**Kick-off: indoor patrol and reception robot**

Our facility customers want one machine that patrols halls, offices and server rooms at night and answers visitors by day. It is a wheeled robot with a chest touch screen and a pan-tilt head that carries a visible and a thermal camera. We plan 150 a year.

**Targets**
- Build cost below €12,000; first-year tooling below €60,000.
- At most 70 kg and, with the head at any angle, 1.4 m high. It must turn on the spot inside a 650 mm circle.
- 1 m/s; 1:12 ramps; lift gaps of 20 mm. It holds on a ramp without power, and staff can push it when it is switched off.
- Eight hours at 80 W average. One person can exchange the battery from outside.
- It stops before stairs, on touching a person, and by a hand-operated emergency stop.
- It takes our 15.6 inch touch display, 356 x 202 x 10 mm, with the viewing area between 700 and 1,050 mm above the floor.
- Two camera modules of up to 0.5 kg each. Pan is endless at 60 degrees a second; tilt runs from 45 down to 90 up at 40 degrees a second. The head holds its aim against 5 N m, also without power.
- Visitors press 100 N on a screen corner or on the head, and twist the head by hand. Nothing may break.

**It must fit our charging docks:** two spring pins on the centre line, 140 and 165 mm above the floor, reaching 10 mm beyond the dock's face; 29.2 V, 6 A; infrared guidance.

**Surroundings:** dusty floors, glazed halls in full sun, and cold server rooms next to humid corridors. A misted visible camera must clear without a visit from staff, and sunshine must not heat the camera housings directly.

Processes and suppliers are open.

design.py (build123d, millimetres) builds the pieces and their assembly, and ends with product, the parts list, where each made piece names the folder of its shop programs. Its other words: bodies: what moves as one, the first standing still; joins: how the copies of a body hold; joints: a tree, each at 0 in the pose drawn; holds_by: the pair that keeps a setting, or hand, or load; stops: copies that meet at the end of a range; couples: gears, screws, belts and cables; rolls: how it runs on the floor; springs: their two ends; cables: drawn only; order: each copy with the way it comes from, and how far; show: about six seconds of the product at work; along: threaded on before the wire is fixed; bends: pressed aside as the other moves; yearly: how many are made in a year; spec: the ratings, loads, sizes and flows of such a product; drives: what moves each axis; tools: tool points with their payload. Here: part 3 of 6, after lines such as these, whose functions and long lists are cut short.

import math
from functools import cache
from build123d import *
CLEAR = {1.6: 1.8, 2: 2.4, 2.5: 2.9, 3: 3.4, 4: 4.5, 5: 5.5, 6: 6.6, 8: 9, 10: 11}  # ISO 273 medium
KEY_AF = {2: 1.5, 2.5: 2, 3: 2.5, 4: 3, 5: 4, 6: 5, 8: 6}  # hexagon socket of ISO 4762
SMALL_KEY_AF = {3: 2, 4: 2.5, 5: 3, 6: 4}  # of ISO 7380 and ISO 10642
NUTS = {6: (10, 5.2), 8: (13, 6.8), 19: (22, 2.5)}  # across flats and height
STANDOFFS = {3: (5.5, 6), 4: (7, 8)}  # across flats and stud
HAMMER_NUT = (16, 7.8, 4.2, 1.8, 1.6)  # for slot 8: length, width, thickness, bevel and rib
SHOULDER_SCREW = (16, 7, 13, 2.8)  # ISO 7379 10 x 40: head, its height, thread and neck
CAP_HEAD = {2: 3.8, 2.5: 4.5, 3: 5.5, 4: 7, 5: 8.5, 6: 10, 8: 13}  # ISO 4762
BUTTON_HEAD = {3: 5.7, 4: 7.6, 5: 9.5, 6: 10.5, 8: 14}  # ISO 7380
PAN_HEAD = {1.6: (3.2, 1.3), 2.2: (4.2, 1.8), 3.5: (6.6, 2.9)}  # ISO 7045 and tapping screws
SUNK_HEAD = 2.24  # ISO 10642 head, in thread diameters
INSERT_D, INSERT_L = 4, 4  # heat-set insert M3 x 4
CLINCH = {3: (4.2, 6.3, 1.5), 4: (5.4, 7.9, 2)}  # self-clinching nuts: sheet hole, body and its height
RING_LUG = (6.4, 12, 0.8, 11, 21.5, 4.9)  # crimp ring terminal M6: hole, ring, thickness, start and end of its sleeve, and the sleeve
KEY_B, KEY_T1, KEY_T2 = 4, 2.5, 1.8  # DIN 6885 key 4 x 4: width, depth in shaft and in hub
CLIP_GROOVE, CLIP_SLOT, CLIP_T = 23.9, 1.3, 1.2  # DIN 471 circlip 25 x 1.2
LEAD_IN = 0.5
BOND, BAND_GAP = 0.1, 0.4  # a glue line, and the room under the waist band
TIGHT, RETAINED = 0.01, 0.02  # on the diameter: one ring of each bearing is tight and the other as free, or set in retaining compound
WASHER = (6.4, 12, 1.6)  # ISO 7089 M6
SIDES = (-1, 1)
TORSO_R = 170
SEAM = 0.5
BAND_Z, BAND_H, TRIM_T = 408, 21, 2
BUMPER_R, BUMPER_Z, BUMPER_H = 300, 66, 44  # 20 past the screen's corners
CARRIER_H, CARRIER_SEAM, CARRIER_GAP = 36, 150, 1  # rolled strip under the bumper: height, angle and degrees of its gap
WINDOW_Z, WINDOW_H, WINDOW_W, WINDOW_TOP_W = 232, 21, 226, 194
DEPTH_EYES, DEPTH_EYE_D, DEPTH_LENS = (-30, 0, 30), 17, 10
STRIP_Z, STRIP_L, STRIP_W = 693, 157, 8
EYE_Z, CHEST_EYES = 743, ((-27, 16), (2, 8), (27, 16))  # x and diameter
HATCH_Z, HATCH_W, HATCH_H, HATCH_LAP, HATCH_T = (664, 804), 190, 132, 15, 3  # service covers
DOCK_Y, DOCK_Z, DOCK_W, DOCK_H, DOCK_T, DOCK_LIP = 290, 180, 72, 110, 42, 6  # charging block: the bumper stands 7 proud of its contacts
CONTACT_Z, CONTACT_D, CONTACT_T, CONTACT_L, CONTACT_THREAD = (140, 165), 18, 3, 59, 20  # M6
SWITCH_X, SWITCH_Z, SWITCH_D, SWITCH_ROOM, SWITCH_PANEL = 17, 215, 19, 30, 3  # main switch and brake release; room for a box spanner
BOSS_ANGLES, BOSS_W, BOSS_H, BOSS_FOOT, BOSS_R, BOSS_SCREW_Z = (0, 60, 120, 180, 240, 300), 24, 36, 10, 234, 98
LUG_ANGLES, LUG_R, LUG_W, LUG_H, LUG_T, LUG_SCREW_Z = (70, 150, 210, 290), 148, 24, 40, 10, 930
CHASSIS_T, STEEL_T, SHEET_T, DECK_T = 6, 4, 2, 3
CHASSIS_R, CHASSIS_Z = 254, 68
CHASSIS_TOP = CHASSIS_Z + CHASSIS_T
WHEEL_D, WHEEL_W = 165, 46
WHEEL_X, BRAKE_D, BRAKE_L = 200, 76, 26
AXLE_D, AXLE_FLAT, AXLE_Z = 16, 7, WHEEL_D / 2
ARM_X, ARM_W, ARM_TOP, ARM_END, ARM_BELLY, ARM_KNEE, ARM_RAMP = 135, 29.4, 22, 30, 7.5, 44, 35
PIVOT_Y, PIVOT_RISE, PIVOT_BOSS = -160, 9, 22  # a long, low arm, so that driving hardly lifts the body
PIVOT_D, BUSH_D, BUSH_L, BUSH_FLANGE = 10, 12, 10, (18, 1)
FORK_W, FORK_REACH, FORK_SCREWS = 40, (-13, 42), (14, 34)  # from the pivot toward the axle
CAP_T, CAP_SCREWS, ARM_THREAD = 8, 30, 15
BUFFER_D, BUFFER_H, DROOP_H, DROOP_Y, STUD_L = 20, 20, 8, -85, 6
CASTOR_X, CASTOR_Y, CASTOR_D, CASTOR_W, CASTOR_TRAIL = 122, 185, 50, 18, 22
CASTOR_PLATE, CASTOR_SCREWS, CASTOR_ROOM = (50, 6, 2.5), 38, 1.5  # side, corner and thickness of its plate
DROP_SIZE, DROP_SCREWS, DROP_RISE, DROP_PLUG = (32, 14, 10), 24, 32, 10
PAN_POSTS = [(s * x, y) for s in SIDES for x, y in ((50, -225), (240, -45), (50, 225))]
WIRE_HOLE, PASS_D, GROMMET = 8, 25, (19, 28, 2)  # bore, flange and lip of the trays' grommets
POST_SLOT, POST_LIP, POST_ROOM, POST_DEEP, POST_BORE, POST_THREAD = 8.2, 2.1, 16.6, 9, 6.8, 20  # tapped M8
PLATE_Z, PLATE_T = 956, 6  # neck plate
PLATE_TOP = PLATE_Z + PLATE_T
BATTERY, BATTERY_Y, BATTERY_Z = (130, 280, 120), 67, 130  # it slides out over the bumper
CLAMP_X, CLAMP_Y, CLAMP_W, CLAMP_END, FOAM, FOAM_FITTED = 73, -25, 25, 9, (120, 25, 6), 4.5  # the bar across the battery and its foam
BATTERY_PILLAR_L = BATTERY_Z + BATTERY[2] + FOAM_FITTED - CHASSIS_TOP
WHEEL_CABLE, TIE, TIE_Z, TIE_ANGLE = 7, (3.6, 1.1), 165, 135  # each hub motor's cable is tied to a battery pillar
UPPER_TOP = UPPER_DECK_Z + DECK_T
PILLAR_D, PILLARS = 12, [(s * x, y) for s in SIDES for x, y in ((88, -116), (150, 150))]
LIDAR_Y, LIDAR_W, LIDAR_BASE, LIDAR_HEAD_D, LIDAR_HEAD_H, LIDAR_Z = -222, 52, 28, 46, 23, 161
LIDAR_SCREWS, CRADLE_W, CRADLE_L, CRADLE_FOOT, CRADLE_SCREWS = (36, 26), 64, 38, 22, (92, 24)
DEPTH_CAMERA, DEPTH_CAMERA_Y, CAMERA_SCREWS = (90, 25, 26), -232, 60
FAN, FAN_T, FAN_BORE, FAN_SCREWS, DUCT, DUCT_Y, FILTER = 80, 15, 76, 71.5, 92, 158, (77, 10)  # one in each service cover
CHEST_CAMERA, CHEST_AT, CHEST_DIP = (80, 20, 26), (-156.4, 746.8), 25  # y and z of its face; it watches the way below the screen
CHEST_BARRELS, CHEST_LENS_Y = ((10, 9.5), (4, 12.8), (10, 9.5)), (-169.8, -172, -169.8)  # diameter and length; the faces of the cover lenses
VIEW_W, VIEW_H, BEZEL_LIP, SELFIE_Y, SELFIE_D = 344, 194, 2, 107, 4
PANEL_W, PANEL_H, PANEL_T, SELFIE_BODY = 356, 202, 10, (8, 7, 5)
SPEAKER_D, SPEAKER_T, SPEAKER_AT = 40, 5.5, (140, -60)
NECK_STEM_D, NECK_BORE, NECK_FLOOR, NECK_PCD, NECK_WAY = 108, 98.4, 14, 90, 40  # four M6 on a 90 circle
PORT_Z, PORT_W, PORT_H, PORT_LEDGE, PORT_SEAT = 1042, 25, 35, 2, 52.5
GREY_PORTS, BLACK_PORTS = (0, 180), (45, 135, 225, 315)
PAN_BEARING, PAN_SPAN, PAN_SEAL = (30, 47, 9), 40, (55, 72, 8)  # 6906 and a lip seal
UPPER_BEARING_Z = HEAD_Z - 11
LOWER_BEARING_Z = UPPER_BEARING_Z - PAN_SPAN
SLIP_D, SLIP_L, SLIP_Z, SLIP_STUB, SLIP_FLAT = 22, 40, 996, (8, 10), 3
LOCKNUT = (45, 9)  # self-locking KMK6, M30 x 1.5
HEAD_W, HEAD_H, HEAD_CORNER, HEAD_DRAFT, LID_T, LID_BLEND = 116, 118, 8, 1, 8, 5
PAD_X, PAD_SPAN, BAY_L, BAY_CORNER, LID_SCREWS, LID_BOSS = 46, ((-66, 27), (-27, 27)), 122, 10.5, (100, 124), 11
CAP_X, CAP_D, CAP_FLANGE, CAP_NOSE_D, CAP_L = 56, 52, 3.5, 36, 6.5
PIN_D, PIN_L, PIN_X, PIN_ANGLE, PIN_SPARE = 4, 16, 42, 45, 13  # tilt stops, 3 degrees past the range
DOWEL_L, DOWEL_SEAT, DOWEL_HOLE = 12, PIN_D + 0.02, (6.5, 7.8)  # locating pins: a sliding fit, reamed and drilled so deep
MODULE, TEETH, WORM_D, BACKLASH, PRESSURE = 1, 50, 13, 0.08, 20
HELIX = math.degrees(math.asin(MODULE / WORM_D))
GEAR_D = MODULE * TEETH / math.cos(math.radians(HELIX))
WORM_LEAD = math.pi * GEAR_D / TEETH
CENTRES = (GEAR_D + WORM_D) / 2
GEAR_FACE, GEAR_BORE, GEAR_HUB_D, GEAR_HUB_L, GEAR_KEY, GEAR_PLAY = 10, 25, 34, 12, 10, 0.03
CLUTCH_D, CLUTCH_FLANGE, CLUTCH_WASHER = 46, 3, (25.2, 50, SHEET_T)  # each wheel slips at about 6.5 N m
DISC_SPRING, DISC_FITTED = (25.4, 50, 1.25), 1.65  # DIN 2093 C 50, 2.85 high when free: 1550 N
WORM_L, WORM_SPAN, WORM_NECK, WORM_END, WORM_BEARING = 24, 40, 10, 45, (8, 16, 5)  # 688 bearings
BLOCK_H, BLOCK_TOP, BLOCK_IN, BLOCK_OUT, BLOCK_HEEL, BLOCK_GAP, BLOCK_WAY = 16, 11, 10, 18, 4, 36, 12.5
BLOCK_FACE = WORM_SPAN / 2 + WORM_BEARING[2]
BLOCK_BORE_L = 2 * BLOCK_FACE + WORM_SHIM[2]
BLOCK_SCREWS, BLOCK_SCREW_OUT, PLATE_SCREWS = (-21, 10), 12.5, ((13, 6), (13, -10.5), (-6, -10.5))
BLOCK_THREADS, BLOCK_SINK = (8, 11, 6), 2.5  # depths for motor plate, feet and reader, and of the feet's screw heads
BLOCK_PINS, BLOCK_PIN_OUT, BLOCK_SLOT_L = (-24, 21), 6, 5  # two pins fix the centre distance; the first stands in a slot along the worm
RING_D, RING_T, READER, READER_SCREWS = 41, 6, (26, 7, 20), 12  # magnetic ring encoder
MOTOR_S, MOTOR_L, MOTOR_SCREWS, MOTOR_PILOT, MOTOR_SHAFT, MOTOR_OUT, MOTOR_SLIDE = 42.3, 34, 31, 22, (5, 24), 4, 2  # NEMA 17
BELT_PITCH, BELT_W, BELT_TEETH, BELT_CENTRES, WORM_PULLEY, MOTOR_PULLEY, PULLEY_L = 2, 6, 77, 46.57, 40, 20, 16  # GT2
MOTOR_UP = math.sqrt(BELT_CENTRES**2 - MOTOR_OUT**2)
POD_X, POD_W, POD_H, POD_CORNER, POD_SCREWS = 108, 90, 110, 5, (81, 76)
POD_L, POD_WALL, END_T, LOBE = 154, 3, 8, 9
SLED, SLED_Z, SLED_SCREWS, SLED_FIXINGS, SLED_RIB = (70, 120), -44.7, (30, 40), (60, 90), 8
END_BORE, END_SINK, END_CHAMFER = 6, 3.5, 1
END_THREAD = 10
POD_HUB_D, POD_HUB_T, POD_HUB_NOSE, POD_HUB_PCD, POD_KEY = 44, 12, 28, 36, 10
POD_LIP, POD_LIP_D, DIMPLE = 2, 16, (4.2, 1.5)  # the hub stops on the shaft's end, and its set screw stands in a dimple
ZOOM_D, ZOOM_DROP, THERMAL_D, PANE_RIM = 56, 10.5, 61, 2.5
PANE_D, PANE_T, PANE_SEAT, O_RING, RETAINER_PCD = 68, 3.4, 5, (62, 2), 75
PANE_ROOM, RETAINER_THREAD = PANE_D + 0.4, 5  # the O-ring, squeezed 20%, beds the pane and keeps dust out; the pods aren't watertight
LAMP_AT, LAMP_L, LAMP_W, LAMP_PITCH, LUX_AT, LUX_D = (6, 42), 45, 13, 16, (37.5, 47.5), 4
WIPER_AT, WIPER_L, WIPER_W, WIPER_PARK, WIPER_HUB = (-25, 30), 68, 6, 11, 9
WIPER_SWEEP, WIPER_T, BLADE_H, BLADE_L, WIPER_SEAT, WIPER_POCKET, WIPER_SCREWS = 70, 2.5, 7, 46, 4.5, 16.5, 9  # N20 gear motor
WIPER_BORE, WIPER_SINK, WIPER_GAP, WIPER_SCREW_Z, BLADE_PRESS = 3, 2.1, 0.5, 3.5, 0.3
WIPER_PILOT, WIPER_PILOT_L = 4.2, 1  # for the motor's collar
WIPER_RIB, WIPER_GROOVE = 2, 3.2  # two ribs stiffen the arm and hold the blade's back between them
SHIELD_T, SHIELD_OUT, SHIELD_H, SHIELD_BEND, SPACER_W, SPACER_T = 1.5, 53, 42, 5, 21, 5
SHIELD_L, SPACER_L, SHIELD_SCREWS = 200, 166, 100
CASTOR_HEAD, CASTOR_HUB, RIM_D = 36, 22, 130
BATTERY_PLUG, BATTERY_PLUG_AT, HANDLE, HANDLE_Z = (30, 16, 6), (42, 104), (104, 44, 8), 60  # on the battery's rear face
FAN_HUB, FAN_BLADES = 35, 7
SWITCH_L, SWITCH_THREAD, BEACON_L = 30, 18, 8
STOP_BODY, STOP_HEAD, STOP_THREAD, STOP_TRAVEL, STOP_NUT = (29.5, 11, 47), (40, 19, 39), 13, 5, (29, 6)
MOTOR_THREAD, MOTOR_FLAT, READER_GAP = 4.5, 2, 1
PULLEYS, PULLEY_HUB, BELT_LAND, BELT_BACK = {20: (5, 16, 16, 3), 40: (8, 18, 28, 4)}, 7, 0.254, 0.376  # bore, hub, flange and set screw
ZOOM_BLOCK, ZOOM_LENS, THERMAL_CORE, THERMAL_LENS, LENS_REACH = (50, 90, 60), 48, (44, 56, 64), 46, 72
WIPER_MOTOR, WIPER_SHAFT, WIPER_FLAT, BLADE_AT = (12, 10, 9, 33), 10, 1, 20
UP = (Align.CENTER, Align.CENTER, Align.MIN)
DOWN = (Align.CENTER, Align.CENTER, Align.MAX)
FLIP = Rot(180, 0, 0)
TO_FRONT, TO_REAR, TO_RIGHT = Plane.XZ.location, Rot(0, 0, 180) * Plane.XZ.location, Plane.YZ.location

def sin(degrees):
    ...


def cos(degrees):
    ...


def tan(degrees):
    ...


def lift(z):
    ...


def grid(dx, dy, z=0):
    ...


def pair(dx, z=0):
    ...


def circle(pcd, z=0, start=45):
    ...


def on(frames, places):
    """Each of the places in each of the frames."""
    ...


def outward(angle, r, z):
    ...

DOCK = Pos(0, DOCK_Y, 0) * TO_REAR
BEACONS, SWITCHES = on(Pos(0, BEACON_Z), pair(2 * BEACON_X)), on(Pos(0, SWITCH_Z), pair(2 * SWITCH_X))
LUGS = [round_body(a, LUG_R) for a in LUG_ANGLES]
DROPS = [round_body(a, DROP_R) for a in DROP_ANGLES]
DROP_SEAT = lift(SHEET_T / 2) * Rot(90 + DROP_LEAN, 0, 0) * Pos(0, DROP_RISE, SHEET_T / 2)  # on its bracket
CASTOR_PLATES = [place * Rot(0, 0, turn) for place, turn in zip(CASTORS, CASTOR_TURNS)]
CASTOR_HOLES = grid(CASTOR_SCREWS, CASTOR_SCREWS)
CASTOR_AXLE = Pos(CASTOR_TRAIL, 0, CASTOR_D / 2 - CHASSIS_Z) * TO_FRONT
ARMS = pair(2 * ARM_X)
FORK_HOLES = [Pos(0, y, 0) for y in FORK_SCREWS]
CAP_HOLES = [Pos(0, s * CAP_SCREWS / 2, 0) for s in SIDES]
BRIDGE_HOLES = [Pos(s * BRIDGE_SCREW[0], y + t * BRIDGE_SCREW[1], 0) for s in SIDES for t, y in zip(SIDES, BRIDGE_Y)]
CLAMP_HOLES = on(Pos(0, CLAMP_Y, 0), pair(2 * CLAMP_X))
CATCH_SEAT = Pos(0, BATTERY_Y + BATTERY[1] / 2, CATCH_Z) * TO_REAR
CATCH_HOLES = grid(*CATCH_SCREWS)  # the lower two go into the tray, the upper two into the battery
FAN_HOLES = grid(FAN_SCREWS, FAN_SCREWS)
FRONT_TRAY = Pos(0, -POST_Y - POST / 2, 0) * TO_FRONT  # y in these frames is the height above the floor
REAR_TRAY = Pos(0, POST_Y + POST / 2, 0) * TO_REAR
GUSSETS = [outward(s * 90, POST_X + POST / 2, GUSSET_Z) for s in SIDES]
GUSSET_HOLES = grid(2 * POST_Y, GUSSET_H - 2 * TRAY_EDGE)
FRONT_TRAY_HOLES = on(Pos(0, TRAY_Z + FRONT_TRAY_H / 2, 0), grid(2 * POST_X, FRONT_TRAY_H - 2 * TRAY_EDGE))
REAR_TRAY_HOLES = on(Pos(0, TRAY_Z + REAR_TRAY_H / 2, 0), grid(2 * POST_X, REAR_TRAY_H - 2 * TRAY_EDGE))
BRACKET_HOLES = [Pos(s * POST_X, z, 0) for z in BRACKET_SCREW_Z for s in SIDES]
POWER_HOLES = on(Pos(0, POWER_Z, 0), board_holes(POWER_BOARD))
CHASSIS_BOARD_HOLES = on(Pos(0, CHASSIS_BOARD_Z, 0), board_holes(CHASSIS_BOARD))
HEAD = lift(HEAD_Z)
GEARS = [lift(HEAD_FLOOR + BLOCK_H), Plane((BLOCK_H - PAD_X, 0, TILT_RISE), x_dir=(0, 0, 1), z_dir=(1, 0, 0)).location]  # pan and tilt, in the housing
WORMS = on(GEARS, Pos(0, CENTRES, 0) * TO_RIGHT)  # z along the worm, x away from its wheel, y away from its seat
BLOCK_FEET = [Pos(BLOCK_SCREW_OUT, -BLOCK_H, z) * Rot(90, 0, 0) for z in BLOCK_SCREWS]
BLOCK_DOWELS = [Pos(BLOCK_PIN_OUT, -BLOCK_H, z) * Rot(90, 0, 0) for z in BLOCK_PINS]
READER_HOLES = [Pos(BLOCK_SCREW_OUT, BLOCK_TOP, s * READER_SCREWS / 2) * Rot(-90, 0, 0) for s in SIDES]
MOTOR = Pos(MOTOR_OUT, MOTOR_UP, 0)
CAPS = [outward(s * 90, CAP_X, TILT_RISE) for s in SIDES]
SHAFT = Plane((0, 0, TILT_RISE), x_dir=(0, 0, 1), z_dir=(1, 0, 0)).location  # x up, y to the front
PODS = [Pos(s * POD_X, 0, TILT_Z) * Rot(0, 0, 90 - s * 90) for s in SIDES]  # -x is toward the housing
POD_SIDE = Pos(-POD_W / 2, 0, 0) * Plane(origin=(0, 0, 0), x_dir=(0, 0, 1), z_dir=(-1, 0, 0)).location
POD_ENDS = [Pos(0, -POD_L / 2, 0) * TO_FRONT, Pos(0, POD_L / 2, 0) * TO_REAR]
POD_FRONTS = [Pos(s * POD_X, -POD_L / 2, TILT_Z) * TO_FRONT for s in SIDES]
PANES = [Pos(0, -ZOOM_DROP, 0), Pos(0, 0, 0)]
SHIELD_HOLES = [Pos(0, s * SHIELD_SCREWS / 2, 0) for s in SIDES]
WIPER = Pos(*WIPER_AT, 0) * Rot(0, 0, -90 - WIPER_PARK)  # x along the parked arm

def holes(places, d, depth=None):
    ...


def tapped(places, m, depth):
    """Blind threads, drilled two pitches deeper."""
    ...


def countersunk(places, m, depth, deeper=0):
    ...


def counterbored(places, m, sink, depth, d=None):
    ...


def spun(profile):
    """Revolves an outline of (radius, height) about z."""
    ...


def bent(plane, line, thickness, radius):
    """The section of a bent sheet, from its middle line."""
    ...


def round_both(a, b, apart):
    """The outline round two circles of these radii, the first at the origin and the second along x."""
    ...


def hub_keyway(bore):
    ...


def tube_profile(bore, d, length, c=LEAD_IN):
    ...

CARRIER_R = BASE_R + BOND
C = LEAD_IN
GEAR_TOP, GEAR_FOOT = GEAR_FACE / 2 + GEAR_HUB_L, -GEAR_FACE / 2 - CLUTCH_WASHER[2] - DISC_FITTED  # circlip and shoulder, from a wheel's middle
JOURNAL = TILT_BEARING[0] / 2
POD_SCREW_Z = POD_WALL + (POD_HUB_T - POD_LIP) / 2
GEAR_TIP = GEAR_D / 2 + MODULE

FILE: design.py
CLUTCH_PROFILE = [
    (GEAR_BORE / 2 + C, GEAR_FACE / 2), (CLUTCH_D / 2, GEAR_FACE / 2), (CLUTCH_D / 2, GEAR_FACE / 2 + CLUTCH_FLANGE),
    (GEAR_HUB_D / 2, GEAR_FACE / 2 + CLUTCH_FLANGE), (GEAR_HUB_D / 2, GEAR_TOP - C), (GEAR_HUB_D / 2 - C, GEAR_TOP), (GEAR_BORE / 2, GEAR_TOP),
    (GEAR_BORE / 2, GEAR_FACE / 2 + C),
]


def make_clutch_hub():
    """Keyed to the shaft, it carries the encoder ring; the disc spring presses the wheel against its flange."""
    with BuildPart() as hub:
        spun(CLUTCH_PROFILE)
        hub_keyway(GEAR_BORE)
    return hub.part


def make_clutch_washer():
    with BuildPart() as washer:
        Cylinder(CLUTCH_WASHER[1] / 2, CLUTCH_WASHER[2], align=UP)
        holes([Pos()], CLUTCH_WASHER[0])
    return washer.part


def make_worm_wheel():
    # It is packed with EP grease and run in on its worm. It is hobbed straight across and has no throat
    base, root = GEAR_D / 2 * cos(PRESSURE), GEAR_D / 2 - 1.25 * MODULE
    involute = lambda r: math.degrees(math.tan(math.acos(base / r)) - math.acos(base / r))
    half = lambda r: math.degrees((WORM_LEAD / 2 - BACKLASH) / GEAR_D) + involute(GEAR_D / 2) - involute(r)
    twist = math.degrees(GEAR_FACE * tan(HELIX) / (GEAR_D / 2))
    at = lambda r, a: (r * cos(a), r * sin(a))
    with BuildSketch(Plane.XY.offset(-GEAR_FACE / 2)) as teeth:
        with BuildLine():
            for k in range(TEETH):
                a, step = 90 - twist / 2 + k * 360 / TEETH, 360 / TEETH
                for s in SIDES:
                    ThreePointArc(*[at(r, a + s * half(r)) for r in (root, GEAR_D / 2, GEAR_TIP)])
                Line(at(GEAR_TIP, a - half(GEAR_TIP)), at(GEAR_TIP, a + half(GEAR_TIP)))
                Line(at(root, a + half(root)), at(root, a + step - half(root)))
        make_face()
    with BuildPart() as wheel:
        add(Solid.extrude_linear_with_rotation(teeth.sketch.face(), (0, 0, 0), (0, 0, GEAR_FACE), twist))
        with Locations(lift(GEAR_FACE / 2), lift(-GEAR_FACE / 2) * FLIP):
            CounterSinkHole(GEAR_BORE / 2, GEAR_BORE / 2 + C, GEAR_FACE, counter_sink_angle=90)
    return wheel.part


def make_worm_block():
    """Both worm bearings lie in one bore, between a shim on its heel and the motor plate."""
    with BuildPart() as block:
        with Locations((-BLOCK_IN, -BLOCK_H, -BLOCK_FACE - BLOCK_HEEL)):
            Box(BLOCK_IN + BLOCK_OUT, BLOCK_H + BLOCK_TOP, 2 * BLOCK_FACE + BLOCK_HEEL, align=Align.MIN)
        with Locations(lift(BLOCK_FACE)):
            CounterSinkHole((WORM_BEARING[1] + RETAINED) / 2, WORM_BEARING[1] / 2 + LEAD_IN, BLOCK_BORE_L, counter_sink_angle=90)
        holes([Pos()], BLOCK_WAY)
        with BuildSketch(Plane.XZ):
            with Locations((-BLOCK_IN - 2, 0)):
                RectangleRounded(2 * BLOCK_IN, BLOCK_GAP, 4.5)
        extrude(amount=BLOCK_H, both=True, mode=Mode.SUBTRACT)
        tapped([Pos(x, y, BLOCK_FACE) for x, y in PLATE_SCREWS], 3, BLOCK_THREADS[0])
        tapped(BLOCK_FEET, 4, BLOCK_THREADS[1])
        tapped(READER_HOLES, 3, BLOCK_THREADS[2])
        with BuildSketch(Plane(BLOCK_DOWELS[0])):
            SlotOverall(BLOCK_SLOT_L, DOWEL_SEAT, rotation=90)
        extrude(amount=-DOWEL_HOLE[0], mode=Mode.SUBTRACT)
        holes(BLOCK_DOWELS[1:], DOWEL_SEAT, DOWEL_HOLE[0])
        holes(BLOCK_DOWELS[1:], PIN_D - 0.2, DOWEL_HOLE[1])
    return block.part


BELT_ANGLE = math.degrees(math.atan2(MOTOR_UP, MOTOR_OUT))


def make_motor_plate():
    with BuildPart() as plate:
        with BuildSketch() as shape:
            half, low = MOTOR_S / 2, 0.5 - BLOCK_H
            Polygon((-BLOCK_IN, low), (BLOCK_OUT, low), (BLOCK_OUT, BLOCK_TOP), (MOTOR_OUT + half, MOTOR_UP - half), (MOTOR_OUT + half, MOTOR_UP + half + 1),
                    (MOTOR_OUT - half, MOTOR_UP + half + 1), (MOTOR_OUT - half, MOTOR_UP - half), (-BLOCK_IN, BLOCK_TOP), align=None)
            fillet(shape.vertices(), 2)
            Circle(BLOCK_WAY / 2 + 0.25, mode=Mode.SUBTRACT)
            with Locations(MOTOR):
                SlotCenterToCenter(MOTOR_SLIDE, MOTOR_PILOT + 0.4, rotation=90, mode=Mode.SUBTRACT)
                with Locations(*grid(MOTOR_SCREWS, MOTOR_SCREWS)):
                    SlotCenterToCenter(MOTOR_SLIDE, CLEAR[3], rotation=90, mode=Mode.SUBTRACT)
        extrude(amount=DECK_T)
        countersunk([Pos(x, y, DECK_T) for x, y in PLATE_SCREWS], 3, DECK_T)
    return plate.part


# ---------------------------------------------------------------- pods
SLED_HOLES = on(grid(*SLED_FIXINGS, -POD_H / 2), FLIP)


def make_pod_tube():
    """An extrusion with four screw lobes, two ribs for the sled and one for the sun shield."""
    inside = POD_W / 2 - POD_WALL
    with BuildPart() as tube:
        with BuildSketch(Plane.XZ):
            RectangleRounded(POD_W, POD_H, POD_CORNER)
            RectangleRounded(2 * inside, POD_H - 2 * POD_WALL, POD_CORNER - POD_WALL, mode=Mode.SUBTRACT)
            with Locations(*grid(POD_SCREWS[0] - 1, POD_SCREWS[1])):
                RectangleRounded(LOBE - 1, LOBE, 1.5)
            with Locations(*[(s * SLED_FIXINGS[0] / 2, SLED_Z) for s in SIDES]):
                RectangleRounded(SLED_RIB, POD_H / 2 + SLED_Z - 1, 1, align=(Align.CENTER, Align.MAX))
            with Locations((0, POD_H / 2 - POD_WALL - 1)):
                RectangleRounded(LOBE, 4, 1)
        extrude(amount=POD_L / 2, both=True)
        for end in POD_ENDS:
            tapped(on(end, grid(*POD_SCREWS)), 3, END_THREAD)
        holes([POD_SIDE], POD_HUB_NOSE, 2 * POD_WALL)
        countersunk(on(POD_SIDE, circle(POD_HUB_PCD)), 3, 2 * POD_WALL)
        holes(on(lift(POD_H / 2), SHIELD_HOLES), 3, 10)
        countersunk(SLED_HOLES, 3, POD_H / 2 + SLED_Z + 1)
    return tube.part


POD_HUB_PROFILE = [
    (JOURNAL + C, 0), (POD_HUB_NOSE / 2 - C, 0), (POD_HUB_NOSE / 2 - 0.05, C), (POD_HUB_NOSE / 2 - 0.05, POD_WALL), (POD_HUB_D / 2, POD_WALL),
    (POD_HUB_D / 2, POD_WALL + POD_HUB_T - C),
    (POD_HUB_D / 2 - C, POD_WALL + POD_HUB_T), (POD_LIP_D / 2, POD_WALL + POD_HUB_T), (POD_LIP_D / 2, POD_WALL + POD_HUB_T - POD_LIP),
    (JOURNAL + 0.01, POD_WALL + POD_HUB_T - POD_LIP), (JOURNAL + 0.01, C),
]
POD_HUB_SCREW = outward(0, POD_HUB_D / 2, POD_SCREW_Z)


def make_pod_hub():
    with BuildPart() as hub:
        spun(POD_HUB_PROFILE)
        hub_keyway(2 * JOURNAL)
        holes(circle(POD_HUB_PCD, POD_WALL), 3, POD_HUB_T + 1)
        holes([POD_HUB_SCREW], 4, POD_HUB_D / 2 - JOURNAL + 2)
    return hub.part


def end_plate():
    """z = 0 lies on the tube."""
    with BuildPart() as plate:
        with BuildSketch():
            RectangleRounded(POD_W, POD_H, POD_CORNER)
        extrude(amount=END_T)
        chamfer(plate.faces().sort_by(Axis.Z)[-1].edges(), END_CHAMFER)
        counterbored(grid(*POD_SCREWS, END_T), 3, END_SINK, END_T, END_BORE)
    return plate.part


def window_seat(place, aperture):
    holes([place], aperture)
    holes([place], PANE_ROOM, PANE_SEAT)
    tapped(on(place, on(circle(RETAINER_PCD), FLIP)), 2.5, RETAINER_THREAD)


def make_zoom_front():
    with BuildPart() as plate:
        add(end_plate())
        window_seat(PANES[0], ZOOM_D)
        with BuildSketch():
            with Locations(LAMP_AT):
                SlotOverall(LAMP_L, LAMP_W)
        extrude(amount=END_T, mode=Mode.SUBTRACT)
        holes([Pos(*LUX_AT)], LUX_D + 0.1)
        holes([WIPER], CLEAR[WIPER_BORE])
        holes([WIPER], WIPER_PILOT, WIPER_SEAT + WIPER_PILOT_L)
        holes([WIPER], WIPER_POCKET, WIPER_SEAT)
        counterbored(on(WIPER, pair(WIPER_SCREWS, END_T)), 1.6, WIPER_SINK, END_T)
    return plate.part


def make_thermal_front():
    with BuildPart() as plate:
        add(end_plate())
        window_seat(PANES[1], THERMAL_D)
    return plate.part


def make_pod_back():
    with BuildPart() as plate:
        add(end_plate())
        with BuildSketch():
            RectangleRounded(POD_W - 2 * LOBE - 2, POD_H - 2 * LOBE, 8)
        extrude(amount=END_T - POD_WALL, mode=Mode.SUBTRACT)
    return plate.part


def make_window_ring():
    with BuildPart() as ring:
        with BuildSketch() as shape:
            Circle(PANE_D / 2 + 1.5)
            with Locations(*circle(RETAINER_PCD)):
                Circle(3.8)
            fillet([v for v in shape.vertices() if abs(v.Y) > 1 and abs(math.hypot(v.X, v.Y) - PANE_D / 2 - 1.5) < 0.01], 1.5)
            Circle(THERMAL_D / 2, mode=Mode.SUBTRACT)
        extrude(amount=SHEET_T)
        holes(circle(RETAINER_PCD), CLEAR[2.5])
    return ring.part


def make_lamp_window():
    with BuildPart() as window:
        with BuildSketch():
            SlotOverall(LAMP_L - 0.2, LAMP_W - 0.2)
        extrude(amount=TRIM_T)
    return window.part

def make_camera_sled():
    with BuildPart() as sled:
        with BuildSketch():
            RectangleRounded(*SLED, 3)
        extrude(amount=SHEET_T)
        holes(grid(*SLED_SCREWS), CLEAR[3])
        holes(grid(*SLED_FIXINGS), CLINCH[3][0])
    return sled.part


def pane_rim(aperture):
    """The black ring round a pane, flush with it."""
    with BuildPart() as rim:
        Cylinder(aperture / 2 - BOND, END_T - PANE_SEAT, align=UP)
        holes([Pos()], aperture - 2 * PANE_RIM)
    return rim.part


def make_zoom_rim():
    return pane_rim(ZOOM_D)


def make_thermal_rim():
    return pane_rim(THERMAL_D)


def make_sun_shield():
    x = SHIELD_OUT - SHIELD_T / 2
    with BuildPart() as shield:
        line = [(1 - POD_W / 2, SHIELD_T / 2), (x, SHIELD_T / 2), (x, SHIELD_T - SHIELD_H)]
        extrude(bent(Plane.XZ, line, SHIELD_T, SHIELD_BEND), SHIELD_L / 2, both=True)
        fillet(shield.edges().filter_by(Axis.X).group_by(Axis.Z)[0], 12)
        fillet(shield.edges().filter_by(Axis.Z).group_by(Axis.X)[0], 5)
        holes(SHIELD_HOLES, CLEAR[3])
    return shield.part


def make_shield_spacer():
    with BuildPart() as spacer:
        with BuildSketch():
            RectangleRounded(SPACER_W, SPACER_L, 2)
        extrude(amount=SPACER_T)
        holes(SHIELD_HOLES, CLEAR[4])
    return spacer.part


WIPER_SCREW = Pos(-WIPER_HUB / 2, 0, WIPER_SCREW_Z) * Rot(0, -90, 0)


def make_wiper_arm():
    """z = 0 is the pod's front face."""
    with BuildPart() as arm:
        with BuildSketch(Plane.XY.offset(BLADE_H - WIPER_RIB)):
            with Locations(((WIPER_L - WIPER_W / 2) / 2, 0)):
                SlotCenterToCenter(WIPER_L - WIPER_W / 2, WIPER_W)
        extrude(amount=WIPER_RIB + WIPER_T)
        with BuildSketch(Plane.XY.offset(BLADE_H)):
            with Locations(((BLADE_AT + WIPER_L) / 2, 0)):
                SlotCenterToCenter(WIPER_L - BLADE_AT, WIPER_GROOVE)
        extrude(amount=-WIPER_RIB, mode=Mode.SUBTRACT)
        with Locations(lift(WIPER_GAP)):
            Cylinder(WIPER_HUB / 2, BLADE_H + WIPER_T - WIPER_GAP, align=UP)
        holes([Pos()], WIPER_BORE)
        holes([WIPER_SCREW], 2, WIPER_HUB / 2 - 0.5)
    return arm.part


# The blade's lip, 5 long, presses on the glass and flips over at each turn
BLADE_HALF = [(0.3, -BLADE_PRESS), (0.3, BLADE_H - 2), (1.5, BLADE_H - 1.5), (1.5, BLADE_H)]
BLADE_SECTION = [*[(-y, z) for y, z in BLADE_HALF[::-1]], *BLADE_HALF]


def make_wiper_blade():
    with BuildPart() as blade:
        with BuildSketch(Plane.YZ):
            Polygon(*BLADE_SECTION, align=None)
        extrude(amount=BLADE_L, dir=(1, 0, 0))
    return blade.part


# ---------------------------------------------------------------- standard parts; a screw's origin is under its head, or on top of a sunk or set screw
def shank(m, length):
    return [(0, -length), (0.38 * m, -length), (m / 2, 0.12 * m - length)]


def socket(top, af, depth):
    with BuildSketch(Plane.XY.offset(top)) as hexagon:
        RegularPolygon(af / 2, 6, major_radius=False)
    extrude(hexagon.sketch, -depth, mode=Mode.SUBTRACT)


@cache
def cap_screw(m, length):
    r = CAP_HEAD[m] / 2
    with BuildPart() as screw:
        spun([*shank(m, length), (m / 2, 0), (r, 0), (r, 0.9 * m), (r - m / 10, m), (0, m)])
        socket(m, KEY_AF[m], 0.55 * m)
    return screw.part


@cache
def button_screw(m, length):
    r, k = BUTTON_HEAD[m] / 2, 0.55 * m
    with BuildPart() as screw:
        with BuildSketch(Plane.XZ):
            with BuildLine():
                Polyline((0.4 * m, k), (0, k), *shank(m, length), (m / 2, 0), (r, 0), (r, 0.15 * k))
                RadiusArc((r, 0.15 * k), (0.4 * m, k), -r)
            make_face()
        revolve(axis=Axis.Z)
        socket(k, SMALL_KEY_AF[m], 0.6 * k)
    return screw.part


@cache
def sunk_screw(m, length):
    r = SUNK_HEAD * m / 2
    with BuildPart() as screw:
        spun([*shank(m, length), (m / 2, m / 2 - r), (r, 0), (0, 0)])
        socket(0, SMALL_KEY_AF[m], 0.44 * m)
    return screw.part


@cache
def set_screw(m, length):
    with BuildPart() as screw:
        spun([*shank(m, length), (m / 2, 0), (0, 0)])
        socket(0, m / 2, 0.39 * length)
    return screw.part


@cache
def pan_screw(m, length, pointed=False):
    d, k = PAN_HEAD[m]
    tip = [(0, -length), (m / 10, -length), (m / 2, 0.8 * m - length)] if pointed else shank(m, length)
    with BuildPart() as screw:
        spun([*tip, (m / 2, 0), (d / 2, 0), (d / 2, 0.55 * k), (d / 3, k), (0, k)])
        with Locations(lift(k), lift(k) * Rot(0, 0, 90)):
            Box(d / 2, m / 4, k, mode=Mode.SUBTRACT)
    return screw.part


@cache
def ring(bore, d, length, chamfered=0.0):
    with BuildPart() as part:
        spun(tube_profile(bore, d, length, chamfered) if chamfered else [(bore / 2, 0), (d / 2, 0), (d / 2, length), (bore / 2, length)])
    return part.part


def hexagon(af, height):
    with BuildSketch() as section:
        RegularPolygon(af / 2, 6, major_radius=False)
    extrude(section.sketch, height)


@cache
def nut(m, insert=0.0):
    af, height = NUTS[m]
    with BuildPart() as part:
        hexagon(af, height)
        if insert:
            Cylinder(af / 2 - 0.4, height + insert, align=UP)
        holes([Pos()], m)
    return part.part


@cache
def standoff(m, length):
    """Male-female: the stud points down."""
    af, stud = STANDOFFS[m]
    with BuildPart() as part:
        hexagon(af, length)
        Cylinder(m / 2, stud, align=DOWN)
        holes([lift(length)], m, stud)
    return part.part


@cache
def inner_ring(size):
    return ring(size[0], size[0] + (size[1] - size[0]) * 0.325, size[2])


@cache
def outer_ring(size):
    return ring(size[0] + (size[1] - size[0]) * 0.325 + 0.2, size[1], size[2], 0.3)


@cache
def lip_seal(size):
    a, b, h = size[0] / 2, size[1] / 2, size[2]
    with BuildPart() as seal:
        spun([(b, 0), (b, h), (a + h / 8, h), (a, h / 4), (a + h / 4, h / 8), (a + h / 3, h * 0.75), (b - h / 4, h * 0.75), (b - h / 4, 0)])
    return seal.part


@cache
def key(length):
    """z = 0 is the shaft's crown."""
    with BuildPart() as part:
        with BuildSketch(Plane.XY.offset(-KEY_T1)):
            SlotOverall(length, KEY_B)
        extrude(amount=KEY_B)
    return part.part


@cache
def dowel(length):
    with BuildPart() as pin:
        Cylinder(PIN_D / 2, length, align=UP)
        chamfer(pin.edges().filter_by(GeomType.CIRCLE), 0.4)
    return pin.part


def make_circlip():
    r = CLIP_GROOVE / 2
    with BuildPart() as clip:
        with BuildSketch():
            with Locations((0, 0.6)):
                Circle(r + 2.4)
            with Locations(*[(s * 4.1, -r - 1.6) for s in SIDES]):
                Circle(2.4)
                Circle(1, mode=Mode.SUBTRACT)
            Circle(r, mode=Mode.SUBTRACT)
            Rectangle(4.2, 2 * r, align=(Align.CENTER, Align.MAX), mode=Mode.SUBTRACT)
        extrude(amount=CLIP_T)
    return clip.part


def make_disc_spring():
    """As fitted, its inner edge down."""
    a, b, t = DISC_SPRING[0] / 2, DISC_SPRING[1] / 2, DISC_SPRING[2]
    with BuildPart() as disc:
        spun([(a, 0), (b, DISC_FITTED - t), (b, DISC_FITTED), (a, t)])
    return disc.part


def make_locknut():
    with BuildPart() as part:
        add(ring(PAN_BEARING[0], *LOCKNUT))
        chamfer(part.faces().sort_by(Axis.Z)[0].edges().sort_by(SortBy.RADIUS)[-1], 1.5, 5)
        with PolarLocations(LOCKNUT[0] / 2, 4):
            Box(4, 5, 2 * LOCKNUT[1], mode=Mode.SUBTRACT)
    return part.part


def make_insert():
    with BuildPart() as insert:
        Cylinder(INSERT_D / 2, INSERT_L, align=DOWN)
        holes([Pos()], 3)
    return insert.part


@cache
def clinch_nut(m):
    hole, body, height = CLINCH[m]
    with BuildPart() as part:
        spun([(m / 2, -0.9), (hole / 2, -0.9), (hole / 2, 0), (body / 2, 0), (body / 2, height), (m / 2, height)])
    return part.part


def make_ring_lug():
    hole, d, t, start, end, sleeve = RING_LUG
    with BuildPart() as lug:
        with BuildSketch():
            Circle(d / 2)
            Rectangle(start + 1, sleeve - 2 * t, align=(Align.MIN, Align.CENTER))
            Circle(hole / 2, mode=Mode.SUBTRACT)
        extrude(amount=t)
        with Locations(Pos(start, 0, 2) * Rot(0, 90, 0)):
            Cylinder(sleeve / 2, end - start, align=UP)
    return lug.part


TIED = Pos((PILLAR_D + WHEEL_CABLE) / 2 + 0.2, 0, 0)  # the cable, seen from the pillar


def make_cable_tie():
    width, thick = TIE
    with BuildPart() as tie:
        for out, mode in ((thick, Mode.ADD), (0, Mode.SUBTRACT)):
            extrude(round_both(PILLAR_D / 2 + out, WHEEL_CABLE / 2 + 0.2 + out, TIED.position.X), width / 2, both=True, mode=mode)
        with Locations(TIED * Pos(WHEEL_CABLE / 2 + 0.5, 0)):
            Box(4, 5, width + 2, align=(Align.MIN, Align.CENTER, Align.CENTER))
    return tie.part


def make_foam():
    with BuildPart() as foam:
        Box(*FOAM, align=DOWN)
    return foam.part


def make_hammer_nut():
    """z = 0 is the post's face; the slot runs along y. The sprung ball that keeps it at its height is left off"""
    length, width, thick, bevel, rib = HAMMER_NUT
    with BuildPart() as part:
        with Locations(lift(-POST_LIP)):
            Box(length, width, thick, align=DOWN)
            chamfer(part.edges().filter_by(Axis.Y).group_by(Axis.Z)[0], bevel)
            Box(width, width, rib, align=UP)
        holes([Pos()], 5)
    return part.part


def make_shoulder_screw():
    head, k, thread, neck = SHOULDER_SCREW
    with BuildPart() as screw:
        spun([*shank(8, thread), (4, -neck), (3.1, -neck), (3.1, 0), (PIVOT_D / 2, 0), (PIVOT_D / 2, FORK_W), (head / 2, FORK_W), (head / 2, FORK_W + k),
              (0, FORK_W + k)])
        socket(FORK_W + k, 5, 4.2)
    return screw.part


def make_bush():
    d, t = BUSH_FLANGE
    bore = PIVOT_D / 2 + 0.02
    with BuildPart() as bush:
        spun([(bore, t - BUSH_L), (BUSH_D / 2 - C, t - BUSH_L), (BUSH_D / 2, t + 0.8 - BUSH_L), (BUSH_D / 2, 0), (d / 2, 0), (d / 2, t), (bore, t)])
    return bush.part


@cache
def buffer(height):
    with BuildPart() as part:
        Cylinder(BUFFER_D / 2, height, align=UP)
        fillet(part.edges().sort_by(Axis.Z)[-1], 2)
        Cylinder(3, STUD_L, align=DOWN)
    return part.part


def make_grommet():
    (bore, flange, lip), hole, panel = GROMMET, PASS_D, DECK_T
    with BuildPart() as part:
        spun([(bore / 2, -lip), (flange / 2 - 1, -lip), (flange / 2, 0), (hole / 2, 0), (hole / 2, panel), (flange / 2, panel),
              (flange / 2 - 1, panel + lip), (bore / 2, panel + lip)])
    return part.part


def make_o_ring():
    with BuildPart() as part:
        Torus(sum(O_RING) / 2, O_RING[1] / 2)
    return part.part


# ---------------------------------------------------------------- bought units
def make_castor_head():
    side, corner, thick = CASTOR_PLATE
    with BuildPart() as head:
        spun([(0, -8.4), (8.5, -8.4), (8.5, -6.4), (6, -6.4), (6, -4), (CASTOR_HEAD / 2, -4), (CASTOR_HEAD / 2, -thick), (0, -thick)])
        with BuildSketch():
            RectangleRounded(side, side, corner)
        extrude(amount=-thick)
        holes(CASTOR_HOLES, CLEAR[5])
    return head.part


def make_castor_fork():
    with BuildPart() as fork:
        with BuildSketch(Plane.XY.offset(-4.2)):
            Circle(CASTOR_HEAD / 2)
            Circle(6.1, mode=Mode.SUBTRACT)
        extrude(amount=-2)
        for s in SIDES:
            with BuildSketch(Plane.XZ.offset(s * (CASTOR_HUB / 2 + 1))):
                with Locations((0, -5.2)):
                    Rectangle(24, 2)
                with Locations((CASTOR_TRAIL, CASTOR_D / 2 - CHASSIS_Z)):
                    Circle(7.8)
                make_hull()
            extrude(amount=1, both=True)
            with Locations(CASTOR_AXLE * lift(s * (CASTOR_HUB / 2 + 2.6))):
                Cylinder(5.1, 2)
        with Locations(CASTOR_AXLE):
            Cylinder(3, CASTOR_HUB + 2)
    return fork.part


def make_castor_wheel():
    with BuildPart() as wheel:
        Cylinder(CASTOR_D / 2, CASTOR_W)
        fillet(wheel.edges().filter_by(GeomType.CIRCLE), CASTOR_W / 5)
        with Locations(lift(CASTOR_W / 2), lift(-CASTOR_W / 2)):
            Cylinder(0.37 * CASTOR_D, CASTOR_W / 2, mode=Mode.SUBTRACT)
        Cylinder(6.9, CASTOR_HUB - 0.4)
        holes([Pos()], 6.2)
    return wheel.part


def make_hub_stator():
    """z = 0 is the middle of the wheel, +z points inward along the axle."""
    with BuildPart() as stator:
        Cylinder(RIM_D / 2 - 9, WHEEL_W - 14)
        with Locations(lift(WHEEL_X - ARM_X + ARM_W / 2 + 3)):
            Cylinder(AXLE_D / 2, WHEEL_X - ARM_X + ARM_W / 2 + 3, align=DOWN)
            chamfer(stator.edges().sort_by(Axis.Z)[-1], LEAD_IN)
            with Locations((0, -AXLE_FLAT, -3 - ARM_W / 2)):
                Box(AXLE_D, AXLE_D, ARM_W + 0.3, align=(Align.CENTER, Align.MAX, Align.CENTER), mode=Mode.SUBTRACT)  # the cap lies between the flat's shoulders
            Hole(5, ARM_W)
    return stator.part


def make_hub_brake():
    """Springs close it and 24 V opens it. It sits on the axle between wheel and arm; its disc, which the rotor drives, is left off"""
    with BuildPart() as brake:
        with Locations(lift(WHEEL_W / 2 + SEAM)):
            Cylinder(BRAKE_D / 2, BRAKE_L, align=UP)
        chamfer(brake.edges().sort_by(Axis.Z)[-1], 2)
        holes([Pos()], AXLE_D)
    return brake.part


def make_hub_rotor():
    r, w = RIM_D / 2, WHEEL_W / 2
    with BuildPart() as rotor:
        spun([(0, -w), (r - 12, -w), (r - 9, 2 - w), (r, 2 - w), (r, w - 2), (r - 9, w - 2), (r - 12, w), (AXLE_D / 2 + 0.05, w),
              (AXLE_D / 2 + 0.05, w - 6.8), (r - 8.5, w - 6.8), (r - 8.5, 6.8 - w), (0, 6.8 - w)])
    return rotor.part


def make_hub_tyre():
    with BuildPart() as tyre:
        Cylinder(WHEEL_D / 2, WHEEL_W)
        fillet(tyre.edges().filter_by(GeomType.CIRCLE), 10)
        holes([Pos()], RIM_D)
    return tyre.part


def make_safety_edge():
    """A rubber strip, cut to length and bonded round the carrier; its groove clears the screws. Drawn as a solid ring"""
    seat, lip, groove = CARRIER_R + SHEET_T, (BUMPER_H - CARRIER_H) / 2 - 0.2, BOSS_SCREW_Z - BUMPER_Z
    with BuildPart() as edge:
        with BuildSketch(Plane.XZ) as section:
            Polygon((CARRIER_R, 0), (BUMPER_R, 0), (BUMPER_R, BUMPER_H), (CARRIER_R, BUMPER_H), (CARRIER_R, BUMPER_H - lip), (seat, BUMPER_H - lip),
                    (seat, groove + 4),
                    (seat + 3.2, groove + 4), (seat + 3.2, groove - 4), (seat, groove - 4), (seat, lip), (CARRIER_R, lip), align=None)
            fillet(section.vertices().group_by(Axis.X)[-1], 3)
        revolve(axis=Axis.Z)
    return edge.part


def case(size, corner, threads=(), m=3, depth=6):
    """A cased unit that stands on z = 0, with tapped holes underneath."""
    with BuildPart() as unit:
        with BuildSketch():
            RectangleRounded(*size[:2], corner)
        extrude(amount=size[2])
        chamfer(unit.faces().sort_by(Axis.Z)[-1].edges(), corner / 3)
        if threads:
            holes(threads, m, depth)
    return unit.part


def finned(size, threads, m):
    with BuildPart() as unit:
        add(case(size, 3, threads, m))
        with Locations(lift(size[2])), GridLocations(8, 0, int(size[0] / 8) - 3, 1):
            Box(5, size[1], size[2] / 2, mode=Mode.SUBTRACT)
    return unit.part


def with_lenses(size, lenses, threads):
    with BuildPart() as unit:
        add(case(size, 3, threads))
        for x, d in lenses:
            holes([Pos(x, 0, size[2])], d, 1)
    return unit.part


BATTERY_THREADS = on(Pos(0, -BATTERY_Y, -BATTERY_Z) * CATCH_SEAT, CATCH_HOLES[2:])


def make_battery():
    """Its rear face has a folding handle, the socket for power and data, and two threads for the catch."""
    width, height, bar = HANDLE
    rear = Pos(0, BATTERY[1] / 2) * TO_REAR
    with BuildPart() as pack:
        add(case(BATTERY, 6))
        with BuildSketch(Plane(rear * Pos(0, HANDLE_Z))):
            RectangleRounded(width, height, 2 * bar)
            RectangleRounded(width - 2 * bar, height - 2 * bar, bar, mode=Mode.SUBTRACT)
        extrude(amount=bar)
        with Locations(rear * Pos(*BATTERY_PLUG_AT)):
            Box(*BATTERY_PLUG, align=UP)
        holes(BATTERY_THREADS, 4, 8)
    return pack.part


def make_lidar():
    with BuildPart() as lidar:
        add(case((LIDAR_W, LIDAR_W, LIDAR_BASE), 6, grid(*LIDAR_SCREWS)))
        with Locations(lift(LIDAR_BASE)):
            Cone(LIDAR_HEAD_D / 2 - 2, LIDAR_HEAD_D / 2, LIDAR_HEAD_H, align=UP)
        fillet(lidar.edges().sort_by(Axis.Z)[-1], 2)
    return lidar.part


def make_depth_camera():
    with BuildPart() as camera:
        add(case(DEPTH_CAMERA, 3, pair(CAMERA_SCREWS)))
        holes([Pos(x, -DEPTH_CAMERA[1] / 2, WINDOW_Z - UPPER_TOP) * TO_FRONT for x in DEPTH_EYES], DEPTH_LENS, 1)
    return camera.part


def make_drop_sensor():
    return with_lenses(DROP_SIZE, [(s * 2.5, 3) for s in SIDES], pair(DROP_SCREWS))


def make_chest_camera():
    with BuildPart() as camera:
        add(case(CHEST_CAMERA, 3, pair(CAMERA_SCREWS)))
        for (x, _), (d, length) in zip(CHEST_EYES, CHEST_BARRELS):
            with Locations((x, 0, CHEST_CAMERA[2])):
                Cylinder(d / 2, length, align=UP)
    return camera.part


@cache
def plug(d, length):
    """A round sensor or lens; its face is z = 0."""
    with BuildPart() as part:
        Cylinder(d / 2, length, align=DOWN)
        chamfer(part.edges().sort_by(Axis.Z)[-1], d / 20)
    return part.part


def make_fan_frame():
    with BuildPart() as frame:
        with BuildSketch(Plane.XY, Plane.XY.offset(FAN_T - 4)):
            RectangleRounded(FAN, FAN, 3.6)
        extrude(amount=4)
        Cylinder(FAN / 2 - 0.2, FAN_T, align=UP)
        holes([Pos()], FAN_BORE)
        Cylinder(FAN_HUB / 2, 3, align=UP)
        with PolarLocations(0, 2, angular_range=180):
            Box(FAN - 2, 4, 3, align=UP)
        holes(FAN_HOLES, 4.3)
    return frame.part


def make_fan_rotor():
    with BuildPart() as rotor:
        with Locations(lift(FAN_T / 2 + 1.5)):
            Cylinder(FAN_HUB / 2, FAN_T - 3.8)
            with PolarLocations(FAN_HUB / 2 + 7, FAN_BLADES):
                Box(23, FAN_T - 1, 1.2, rotation=(45, 0, 0))
    return rotor.part


def make_filter_pad():
    with BuildPart() as pad:
        Cylinder(FILTER[0] / 2, FILTER[1], align=UP)
    return pad.part


def make_speaker():
    """z = 0 is its gasket's face."""
    r = SPEAKER_D / 2
    with BuildPart() as speaker:
        spun([(0, -1.5), (6, -2.4), (r - 2.6, -0.7), (r - 2.6, 0), (r, 0), (r, -1.2), (r - 3.5, -3.5), (8.5, -3.5), (8.5, -SPEAKER_T), (0, -SPEAKER_T)])
    return speaker.part


def make_display():
    with BuildPart() as display:
        with BuildSketch():
            RectangleRounded(PANEL_W, PANEL_H, 3.2)
        extrude(amount=-PANEL_T)
        with BuildSketch():
            RectangleRounded(VIEW_W, VIEW_H, 1.5)
        extrude(amount=BEZEL_LIP)
    return display.part


def make_board_camera(size, lens, screws=()):
    with BuildPart() as camera:
        Box(*size, align=UP)
        Cylinder(lens[0] / 2, size[2] + lens[1], align=UP)
        if screws:
            holes(screws, 2.4)
    return camera.part


def make_main_switch():
    with BuildPart() as switch:
        spun([(0, -SWITCH_L), (8, -SWITCH_L), (8, -SWITCH_THREAD), (SWITCH_D / 2, -SWITCH_THREAD), (SWITCH_D / 2, 0), (11, 0), (11, 1), (10, 2), (7.5, 2),
              (7.5, 1.2), (0, 1.2)])
    return switch.part


def make_stop_body():
    collar, high, _ = STOP_BODY
    with BuildPart() as body:
        spun([(0, -STOP_THREAD), (11, -STOP_THREAD), (11, 0), (collar / 2, 0), (collar / 2, high - 1), (collar / 2 - 1, high), (9.1, high),
              (9.1, high - STOP_TRAVEL - 1), (0, high - STOP_TRAVEL - 1)])
    return body.part


def make_stop_head():
    d, high, rise = STOP_HEAD
    with BuildPart() as head:
        with Locations(lift(rise)):
            Cylinder(d / 2, high, align=DOWN)
            fillet(head.edges().sort_by(Axis.Z)[-1], high / 2)
            Cylinder(9, rise - STOP_BODY[1] + 1, align=DOWN)
    return head.part


def make_stop_contacts():
    collar, _, deep = STOP_BODY
    with BuildPart() as contacts:
        with Locations(lift(-STOP_THREAD)):
            Box(collar, collar, 6, align=DOWN)
            with Locations(*pair(10)):
                Box(9.7, 38, deep - STOP_THREAD, align=DOWN)
    return contacts.part


def make_slip_stator():
    with BuildPart() as stator:
        Cylinder(SLIP_D / 2 - 0.03, SLIP_L, align=UP)
        holes([lift(SLIP_L)], SLIP_STUB[0] + 0.1, SLIP_L - 5)
    return stator.part


def make_slip_rotor():
    with BuildPart() as rotor:
        with Locations(lift(SLIP_L + SLIP_STUB[1])):
            Cylinder(SLIP_STUB[0] / 2, SLIP_L + SLIP_STUB[1] - 5.1, align=DOWN)
            with Locations((-SLIP_FLAT, 0, 0)):
                Box(SLIP_STUB[0], SLIP_STUB[0], SLIP_STUB[1] - 1, align=(Align.MAX, Align.CENTER, Align.MAX), mode=Mode.SUBTRACT)
    return rotor.part


def make_stepper_case():
    with BuildPart() as motor:
        Box(MOTOR_S, MOTOR_S, MOTOR_L, align=DOWN)
        chamfer(motor.edges().filter_by(Axis.Z), 4.5)
        Cylinder(MOTOR_PILOT / 2, 2, align=UP)
        holes([Pos()], MOTOR_SHAFT[0] + 0.1, 7)
        holes(grid(MOTOR_SCREWS, MOTOR_SCREWS), 3, MOTOR_THREAD)
    return motor.part


def make_stepper_shaft():
    d, length = MOTOR_SHAFT
    with BuildPart() as shaft:
        with Locations(lift(length)):
            Cylinder(d / 2, length + 6.9, align=DOWN)
            with Locations((MOTOR_FLAT, 0, 0)):
                Box(d, d, 15, align=(Align.MIN, Align.CENTER, Align.MAX), mode=Mode.SUBTRACT)
    return shaft.part


def pitch_r(teeth):
    return teeth * BELT_PITCH / (2 * math.pi)


@cache
def pulley(teeth):
    """GT2; z = 0 is the end of its hub, and the set screw lies along x."""
    bore, hub, flange, m = PULLEYS[teeth]
    with BuildPart() as part:
        with BuildSketch(Plane.XY.offset(PULLEY_HUB)):
            Circle(pitch_r(teeth) - BELT_LAND)
            with PolarLocations(pitch_r(teeth) - BELT_LAND - 0.15, teeth):
                Circle(0.6, mode=Mode.SUBTRACT)
        extrude(amount=PULLEY_L - PULLEY_HUB)
        Cylinder(hub / 2, PULLEY_HUB, align=UP)
        with Locations(lift(PULLEY_HUB), lift(PULLEY_L - 1)):
            Cylinder(flange / 2, 1, align=UP)
        holes([Pos()], bore)
        holes([Pos(hub / 2, 0, PULLEY_HUB / 2) * Rot(0, 90, 0)], m, hub / 2)
    return part.part


def make_belt():
    """The worm's pulley is at the origin, the motor's along x. Its teeth are left off"""
    with BuildPart() as belt:
        for out, mode in ((BELT_BACK, Mode.ADD), (-BELT_LAND, Mode.SUBTRACT)):
            extrude(round_both(pitch_r(WORM_PULLEY) + out, pitch_r(MOTOR_PULLEY) + out, BELT_CENTRES), BELT_W / 2, both=True, mode=mode)
    return belt.part


def make_encoder_reader():
    """In the worm's frame, on top of its block."""
    with BuildPart() as reader:
        with Locations((RING_D / 2 + READER_GAP - CENTRES, BLOCK_TOP, 0)):
            Box(*READER, align=(Align.MIN, Align.MIN, Align.CENTER))
        holes(READER_HOLES, CLEAR[3])
    return reader.part


def make_zoom_block():
    """z = 0 is the sled's top; it looks toward -y."""
    with BuildPart() as block:
        add(case(ZOOM_BLOCK, 3, grid(*SLED_SCREWS)))
        with Locations(Pos(0, 0, -ZOOM_DROP - SLED_Z - SHEET_T) * TO_FRONT):
            Cylinder(ZOOM_LENS / 2, LENS_REACH, align=UP)
            with Locations(lift(LENS_REACH)):
                Hole(ZOOM_LENS / 2 - 4, 2)
    return block.part


def make_thermal_core():
    with BuildPart() as core:
        add(case(THERMAL_CORE, 3, grid(*SLED_SCREWS)))
        with Locations(Pos(0, 0, -SLED_Z - SHEET_T) * TO_FRONT):
            Cylinder(THERMAL_LENS / 2 - 6, LENS_REACH, align=UP)
            with Locations(lift(LENS_REACH)):
                Cylinder(THERMAL_LENS / 2, LENS_REACH / 2, align=DOWN)
                Hole(THERMAL_LENS / 2 - 4, 2)
    return core.part


@cache
def pane(aperture):
    """Stepped, so that it lies flush for the wiper."""
    step = aperture / 2 - PANE_RIM - 0.1
    with BuildPart() as part:
        spun([(0, 0), (PANE_D / 2, 0), (PANE_D / 2, PANE_T), (O_RING[0] / 2, PANE_T), (O_RING[0] / 2, PANE_SEAT - 0.2), (step, PANE_SEAT - 0.2), (step, END_T),
              (0, END_T)])
    return part.part


def make_lamp():
    with BuildPart() as lamp:
        with BuildSketch():
            SlotOverall(LAMP_L - 0.2, LAMP_W - 0.2)
        extrude(amount=END_T - TRIM_T)
        with Locations(lift(END_T - TRIM_T)), GridLocations(LAMP_PITCH, 0, 3, 1):
            Cone(1.5, LAMP_W / 2 - 2, 3.5, align=DOWN, mode=Mode.SUBTRACT)
    return lamp.part


def make_wiper_motor():
    width, thick, gears, length = WIPER_MOTOR
    with BuildPart() as motor:
        Cylinder(width / 2, length, align=DOWN)
        Box(2 * width, thick, length, align=DOWN, mode=Mode.INTERSECT)
        Box(width, thick, gears, align=DOWN)
        Cylinder(2, 0.8, align=UP)
        holes([Pos()], 3.06, 4.6)
        holes(pair(WIPER_SCREWS), 1.6, 2)
    return motor.part


def make_wiper_shaft():
    with BuildPart() as shaft:
        with Locations(lift(WIPER_SHAFT)):
            Cylinder(1.5, WIPER_SHAFT + 4.5, align=DOWN)
            with Locations((-WIPER_FLAT, 0, 0)):
                Box(3, 3, WIPER_SHAFT - 1, align=(Align.MAX, Align.CENTER, Align.MAX), mode=Mode.SUBTRACT)
    return shaft.part


# ---------------------------------------------------------------- where the pieces and their screws stand
def under(frames, places):
    return on(frames, on(places, FLIP))


CHASSIS, ON_CHASSIS = lift(CHASSIS_Z), lift(CHASSIS_TOP)
CASTOR_FORKS = on(CHASSIS, CASTOR_PLATES)
SWING_ARMS = on(lift(AXLE_Z), ARMS)
PIVOTS = [Pos(s * ARM_X, PIVOT_Y, AXLE_Z + PIVOT_RISE) * outward(s * 90, 0, 0) for s in SIDES]  # z points outward
BUSHES = on(PIVOTS, [lift(ARM_W / 2), FLIP * lift(ARM_W / 2)])
WHEELS = [Pos(s * WHEEL_X, 0, AXLE_Z) * outward(-s * 90, 0, 0) for s in SIDES]
AXLE_CAPS = on(SWING_ARMS, lift(-AXLE_FLAT - CAP_T))
FORKS = on(ON_CHASSIS, on(ARMS, Pos(0, PIVOT_Y)))
PAN_FEET = [Pos(x, y) for x, y in PAN_POSTS]
CRADLE = Pos(0, LIDAR_Y, LIDAR_Z)
UPPER = lift(UPPER_TOP)
DROP_BRACKETS = on(UPPER, DROPS)
DROP_SENSORS = on(DROP_BRACKETS, DROP_SEAT)
ON_FRONT, ON_REAR = FRONT_TRAY * lift(DECK_T), REAR_TRAY * lift(DECK_T)
SLOT_NUTS = on(GUSSETS, GUSSET_HOLES) + on(FRONT_TRAY, FRONT_TRAY_HOLES) + on(REAR_TRAY, REAR_TRAY_HOLES) + on(FRONT_TRAY, BRACKET_HOLES)
BOARD_POSTS = on(ON_FRONT, CHASSIS_BOARD_HOLES) + on(ON_REAR, POWER_HOLES)
CONTACTS = [DOCK * Pos(0, z) for z in CONTACT_Z]
CONTACT_SEATS = [Pos(0, DOCK_Y - DOCK_T, z) * TO_FRONT for z in CONTACT_Z]
CONTACT_LUGS = on(CONTACT_SEATS, lift(WASHER[2] + NUTS[6][1]))
TIES = [lift(TIE_Z) * place * Rot(0, 0, s * TIE_ANGLE - 90) for s, place in zip(SIDES, CLAMP_HOLES)]
BATTERY_BAR = ON_CHASSIS * lift(BATTERY_PILLAR_L)
MAIN_SWITCH, BRAKE_RELEASE = on(DOCK, SWITCHES)
HATCHES = [lift(z) for z in HATCH_Z]
DUCTS = [Pos(0, DUCT_Y, z) * TO_REAR for z in HATCH_Z]
FAN_FRAMES = on(DUCTS, FLIP)
TORSO_LUGS = on(lift(PLATE_Z - LUG_T), LUGS)
STRIPS = [outward(s * 90, TORSO_R + BOND, STRIP_Z) for s in SIDES]
CHEST_LENSES = [Pos(x, y, EYE_Z) * TO_FRONT for (x, _), y in zip(CHEST_EYES, CHEST_LENS_Y)]
NECK = lift(PLATE_TOP)
MOUNT = NECK * lift(NECK_FLOOR)
GREY_WINDOWS, BLACK_WINDOWS = [[outward(a, PORT_SEAT, PORT_Z) for a in ports] for ports in (GREY_PORTS, BLACK_PORTS)]
PAN_BEARINGS = [lift(LOWER_BEARING_Z), lift(UPPER_BEARING_Z)]

WHEEL_SEATS, DRIVES, SIDE_CAPS, CROSS_SHAFT = on(HEAD, GEARS), on(HEAD, WORMS), on(HEAD, CAPS), HEAD * SHAFT
TILT_BEARINGS = on(SIDE_CAPS, lift(PAD_X - CAP_X))
WORM_BEARINGS = on(DRIVES, [lift(-BLOCK_FACE), lift(WORM_SPAN / 2)])
MOTORS = on(DRIVES, MOTOR * lift(BLOCK_FACE))
WORM_PULLEYS, MOTOR_PULLEYS = on(DRIVES, lift(WORM_END) * FLIP), on(DRIVES, MOTOR * lift(WORM_END) * FLIP)
BELTS = on(DRIVES, lift(WORM_END - (PULLEY_L + PULLEY_HUB) / 2) * Rot(0, 0, BELT_ANGLE))
LID = HEAD * lift(HEAD_H)
POD_HUBS = on(PODS, POD_SIDE * FLIP)
SLEDS = on(PODS, lift(SLED_Z))
POD_PANES = [front * place for front, place in zip(POD_FRONTS, PANES)]
WIPER_DRIVE, WIPER_ARM = POD_FRONTS[0] * WIPER * lift(WIPER_SEAT), POD_FRONTS[0] * WIPER * lift(END_T)

AT = {
    "Castor screw": under(on(CHASSIS * lift(-CASTOR_PLATE[2]), CASTOR_PLATES), CASTOR_HOLES),
    "Bracket screw": on(FORKS, on(lift(STEEL_T), FORK_HOLES)),
    "Pivot screw": on(PIVOTS, lift(-FORK_W / 2)),
    "Pivot nut": under(PIVOTS, lift(-FORK_W / 2)),
    "Axle screw": under(AXLE_CAPS, CAP_HOLES),
    "Bridge screw": on(on(lift(CHASSIS_TOP + CHASSIS_T), ARMS), BRIDGE_HOLES),
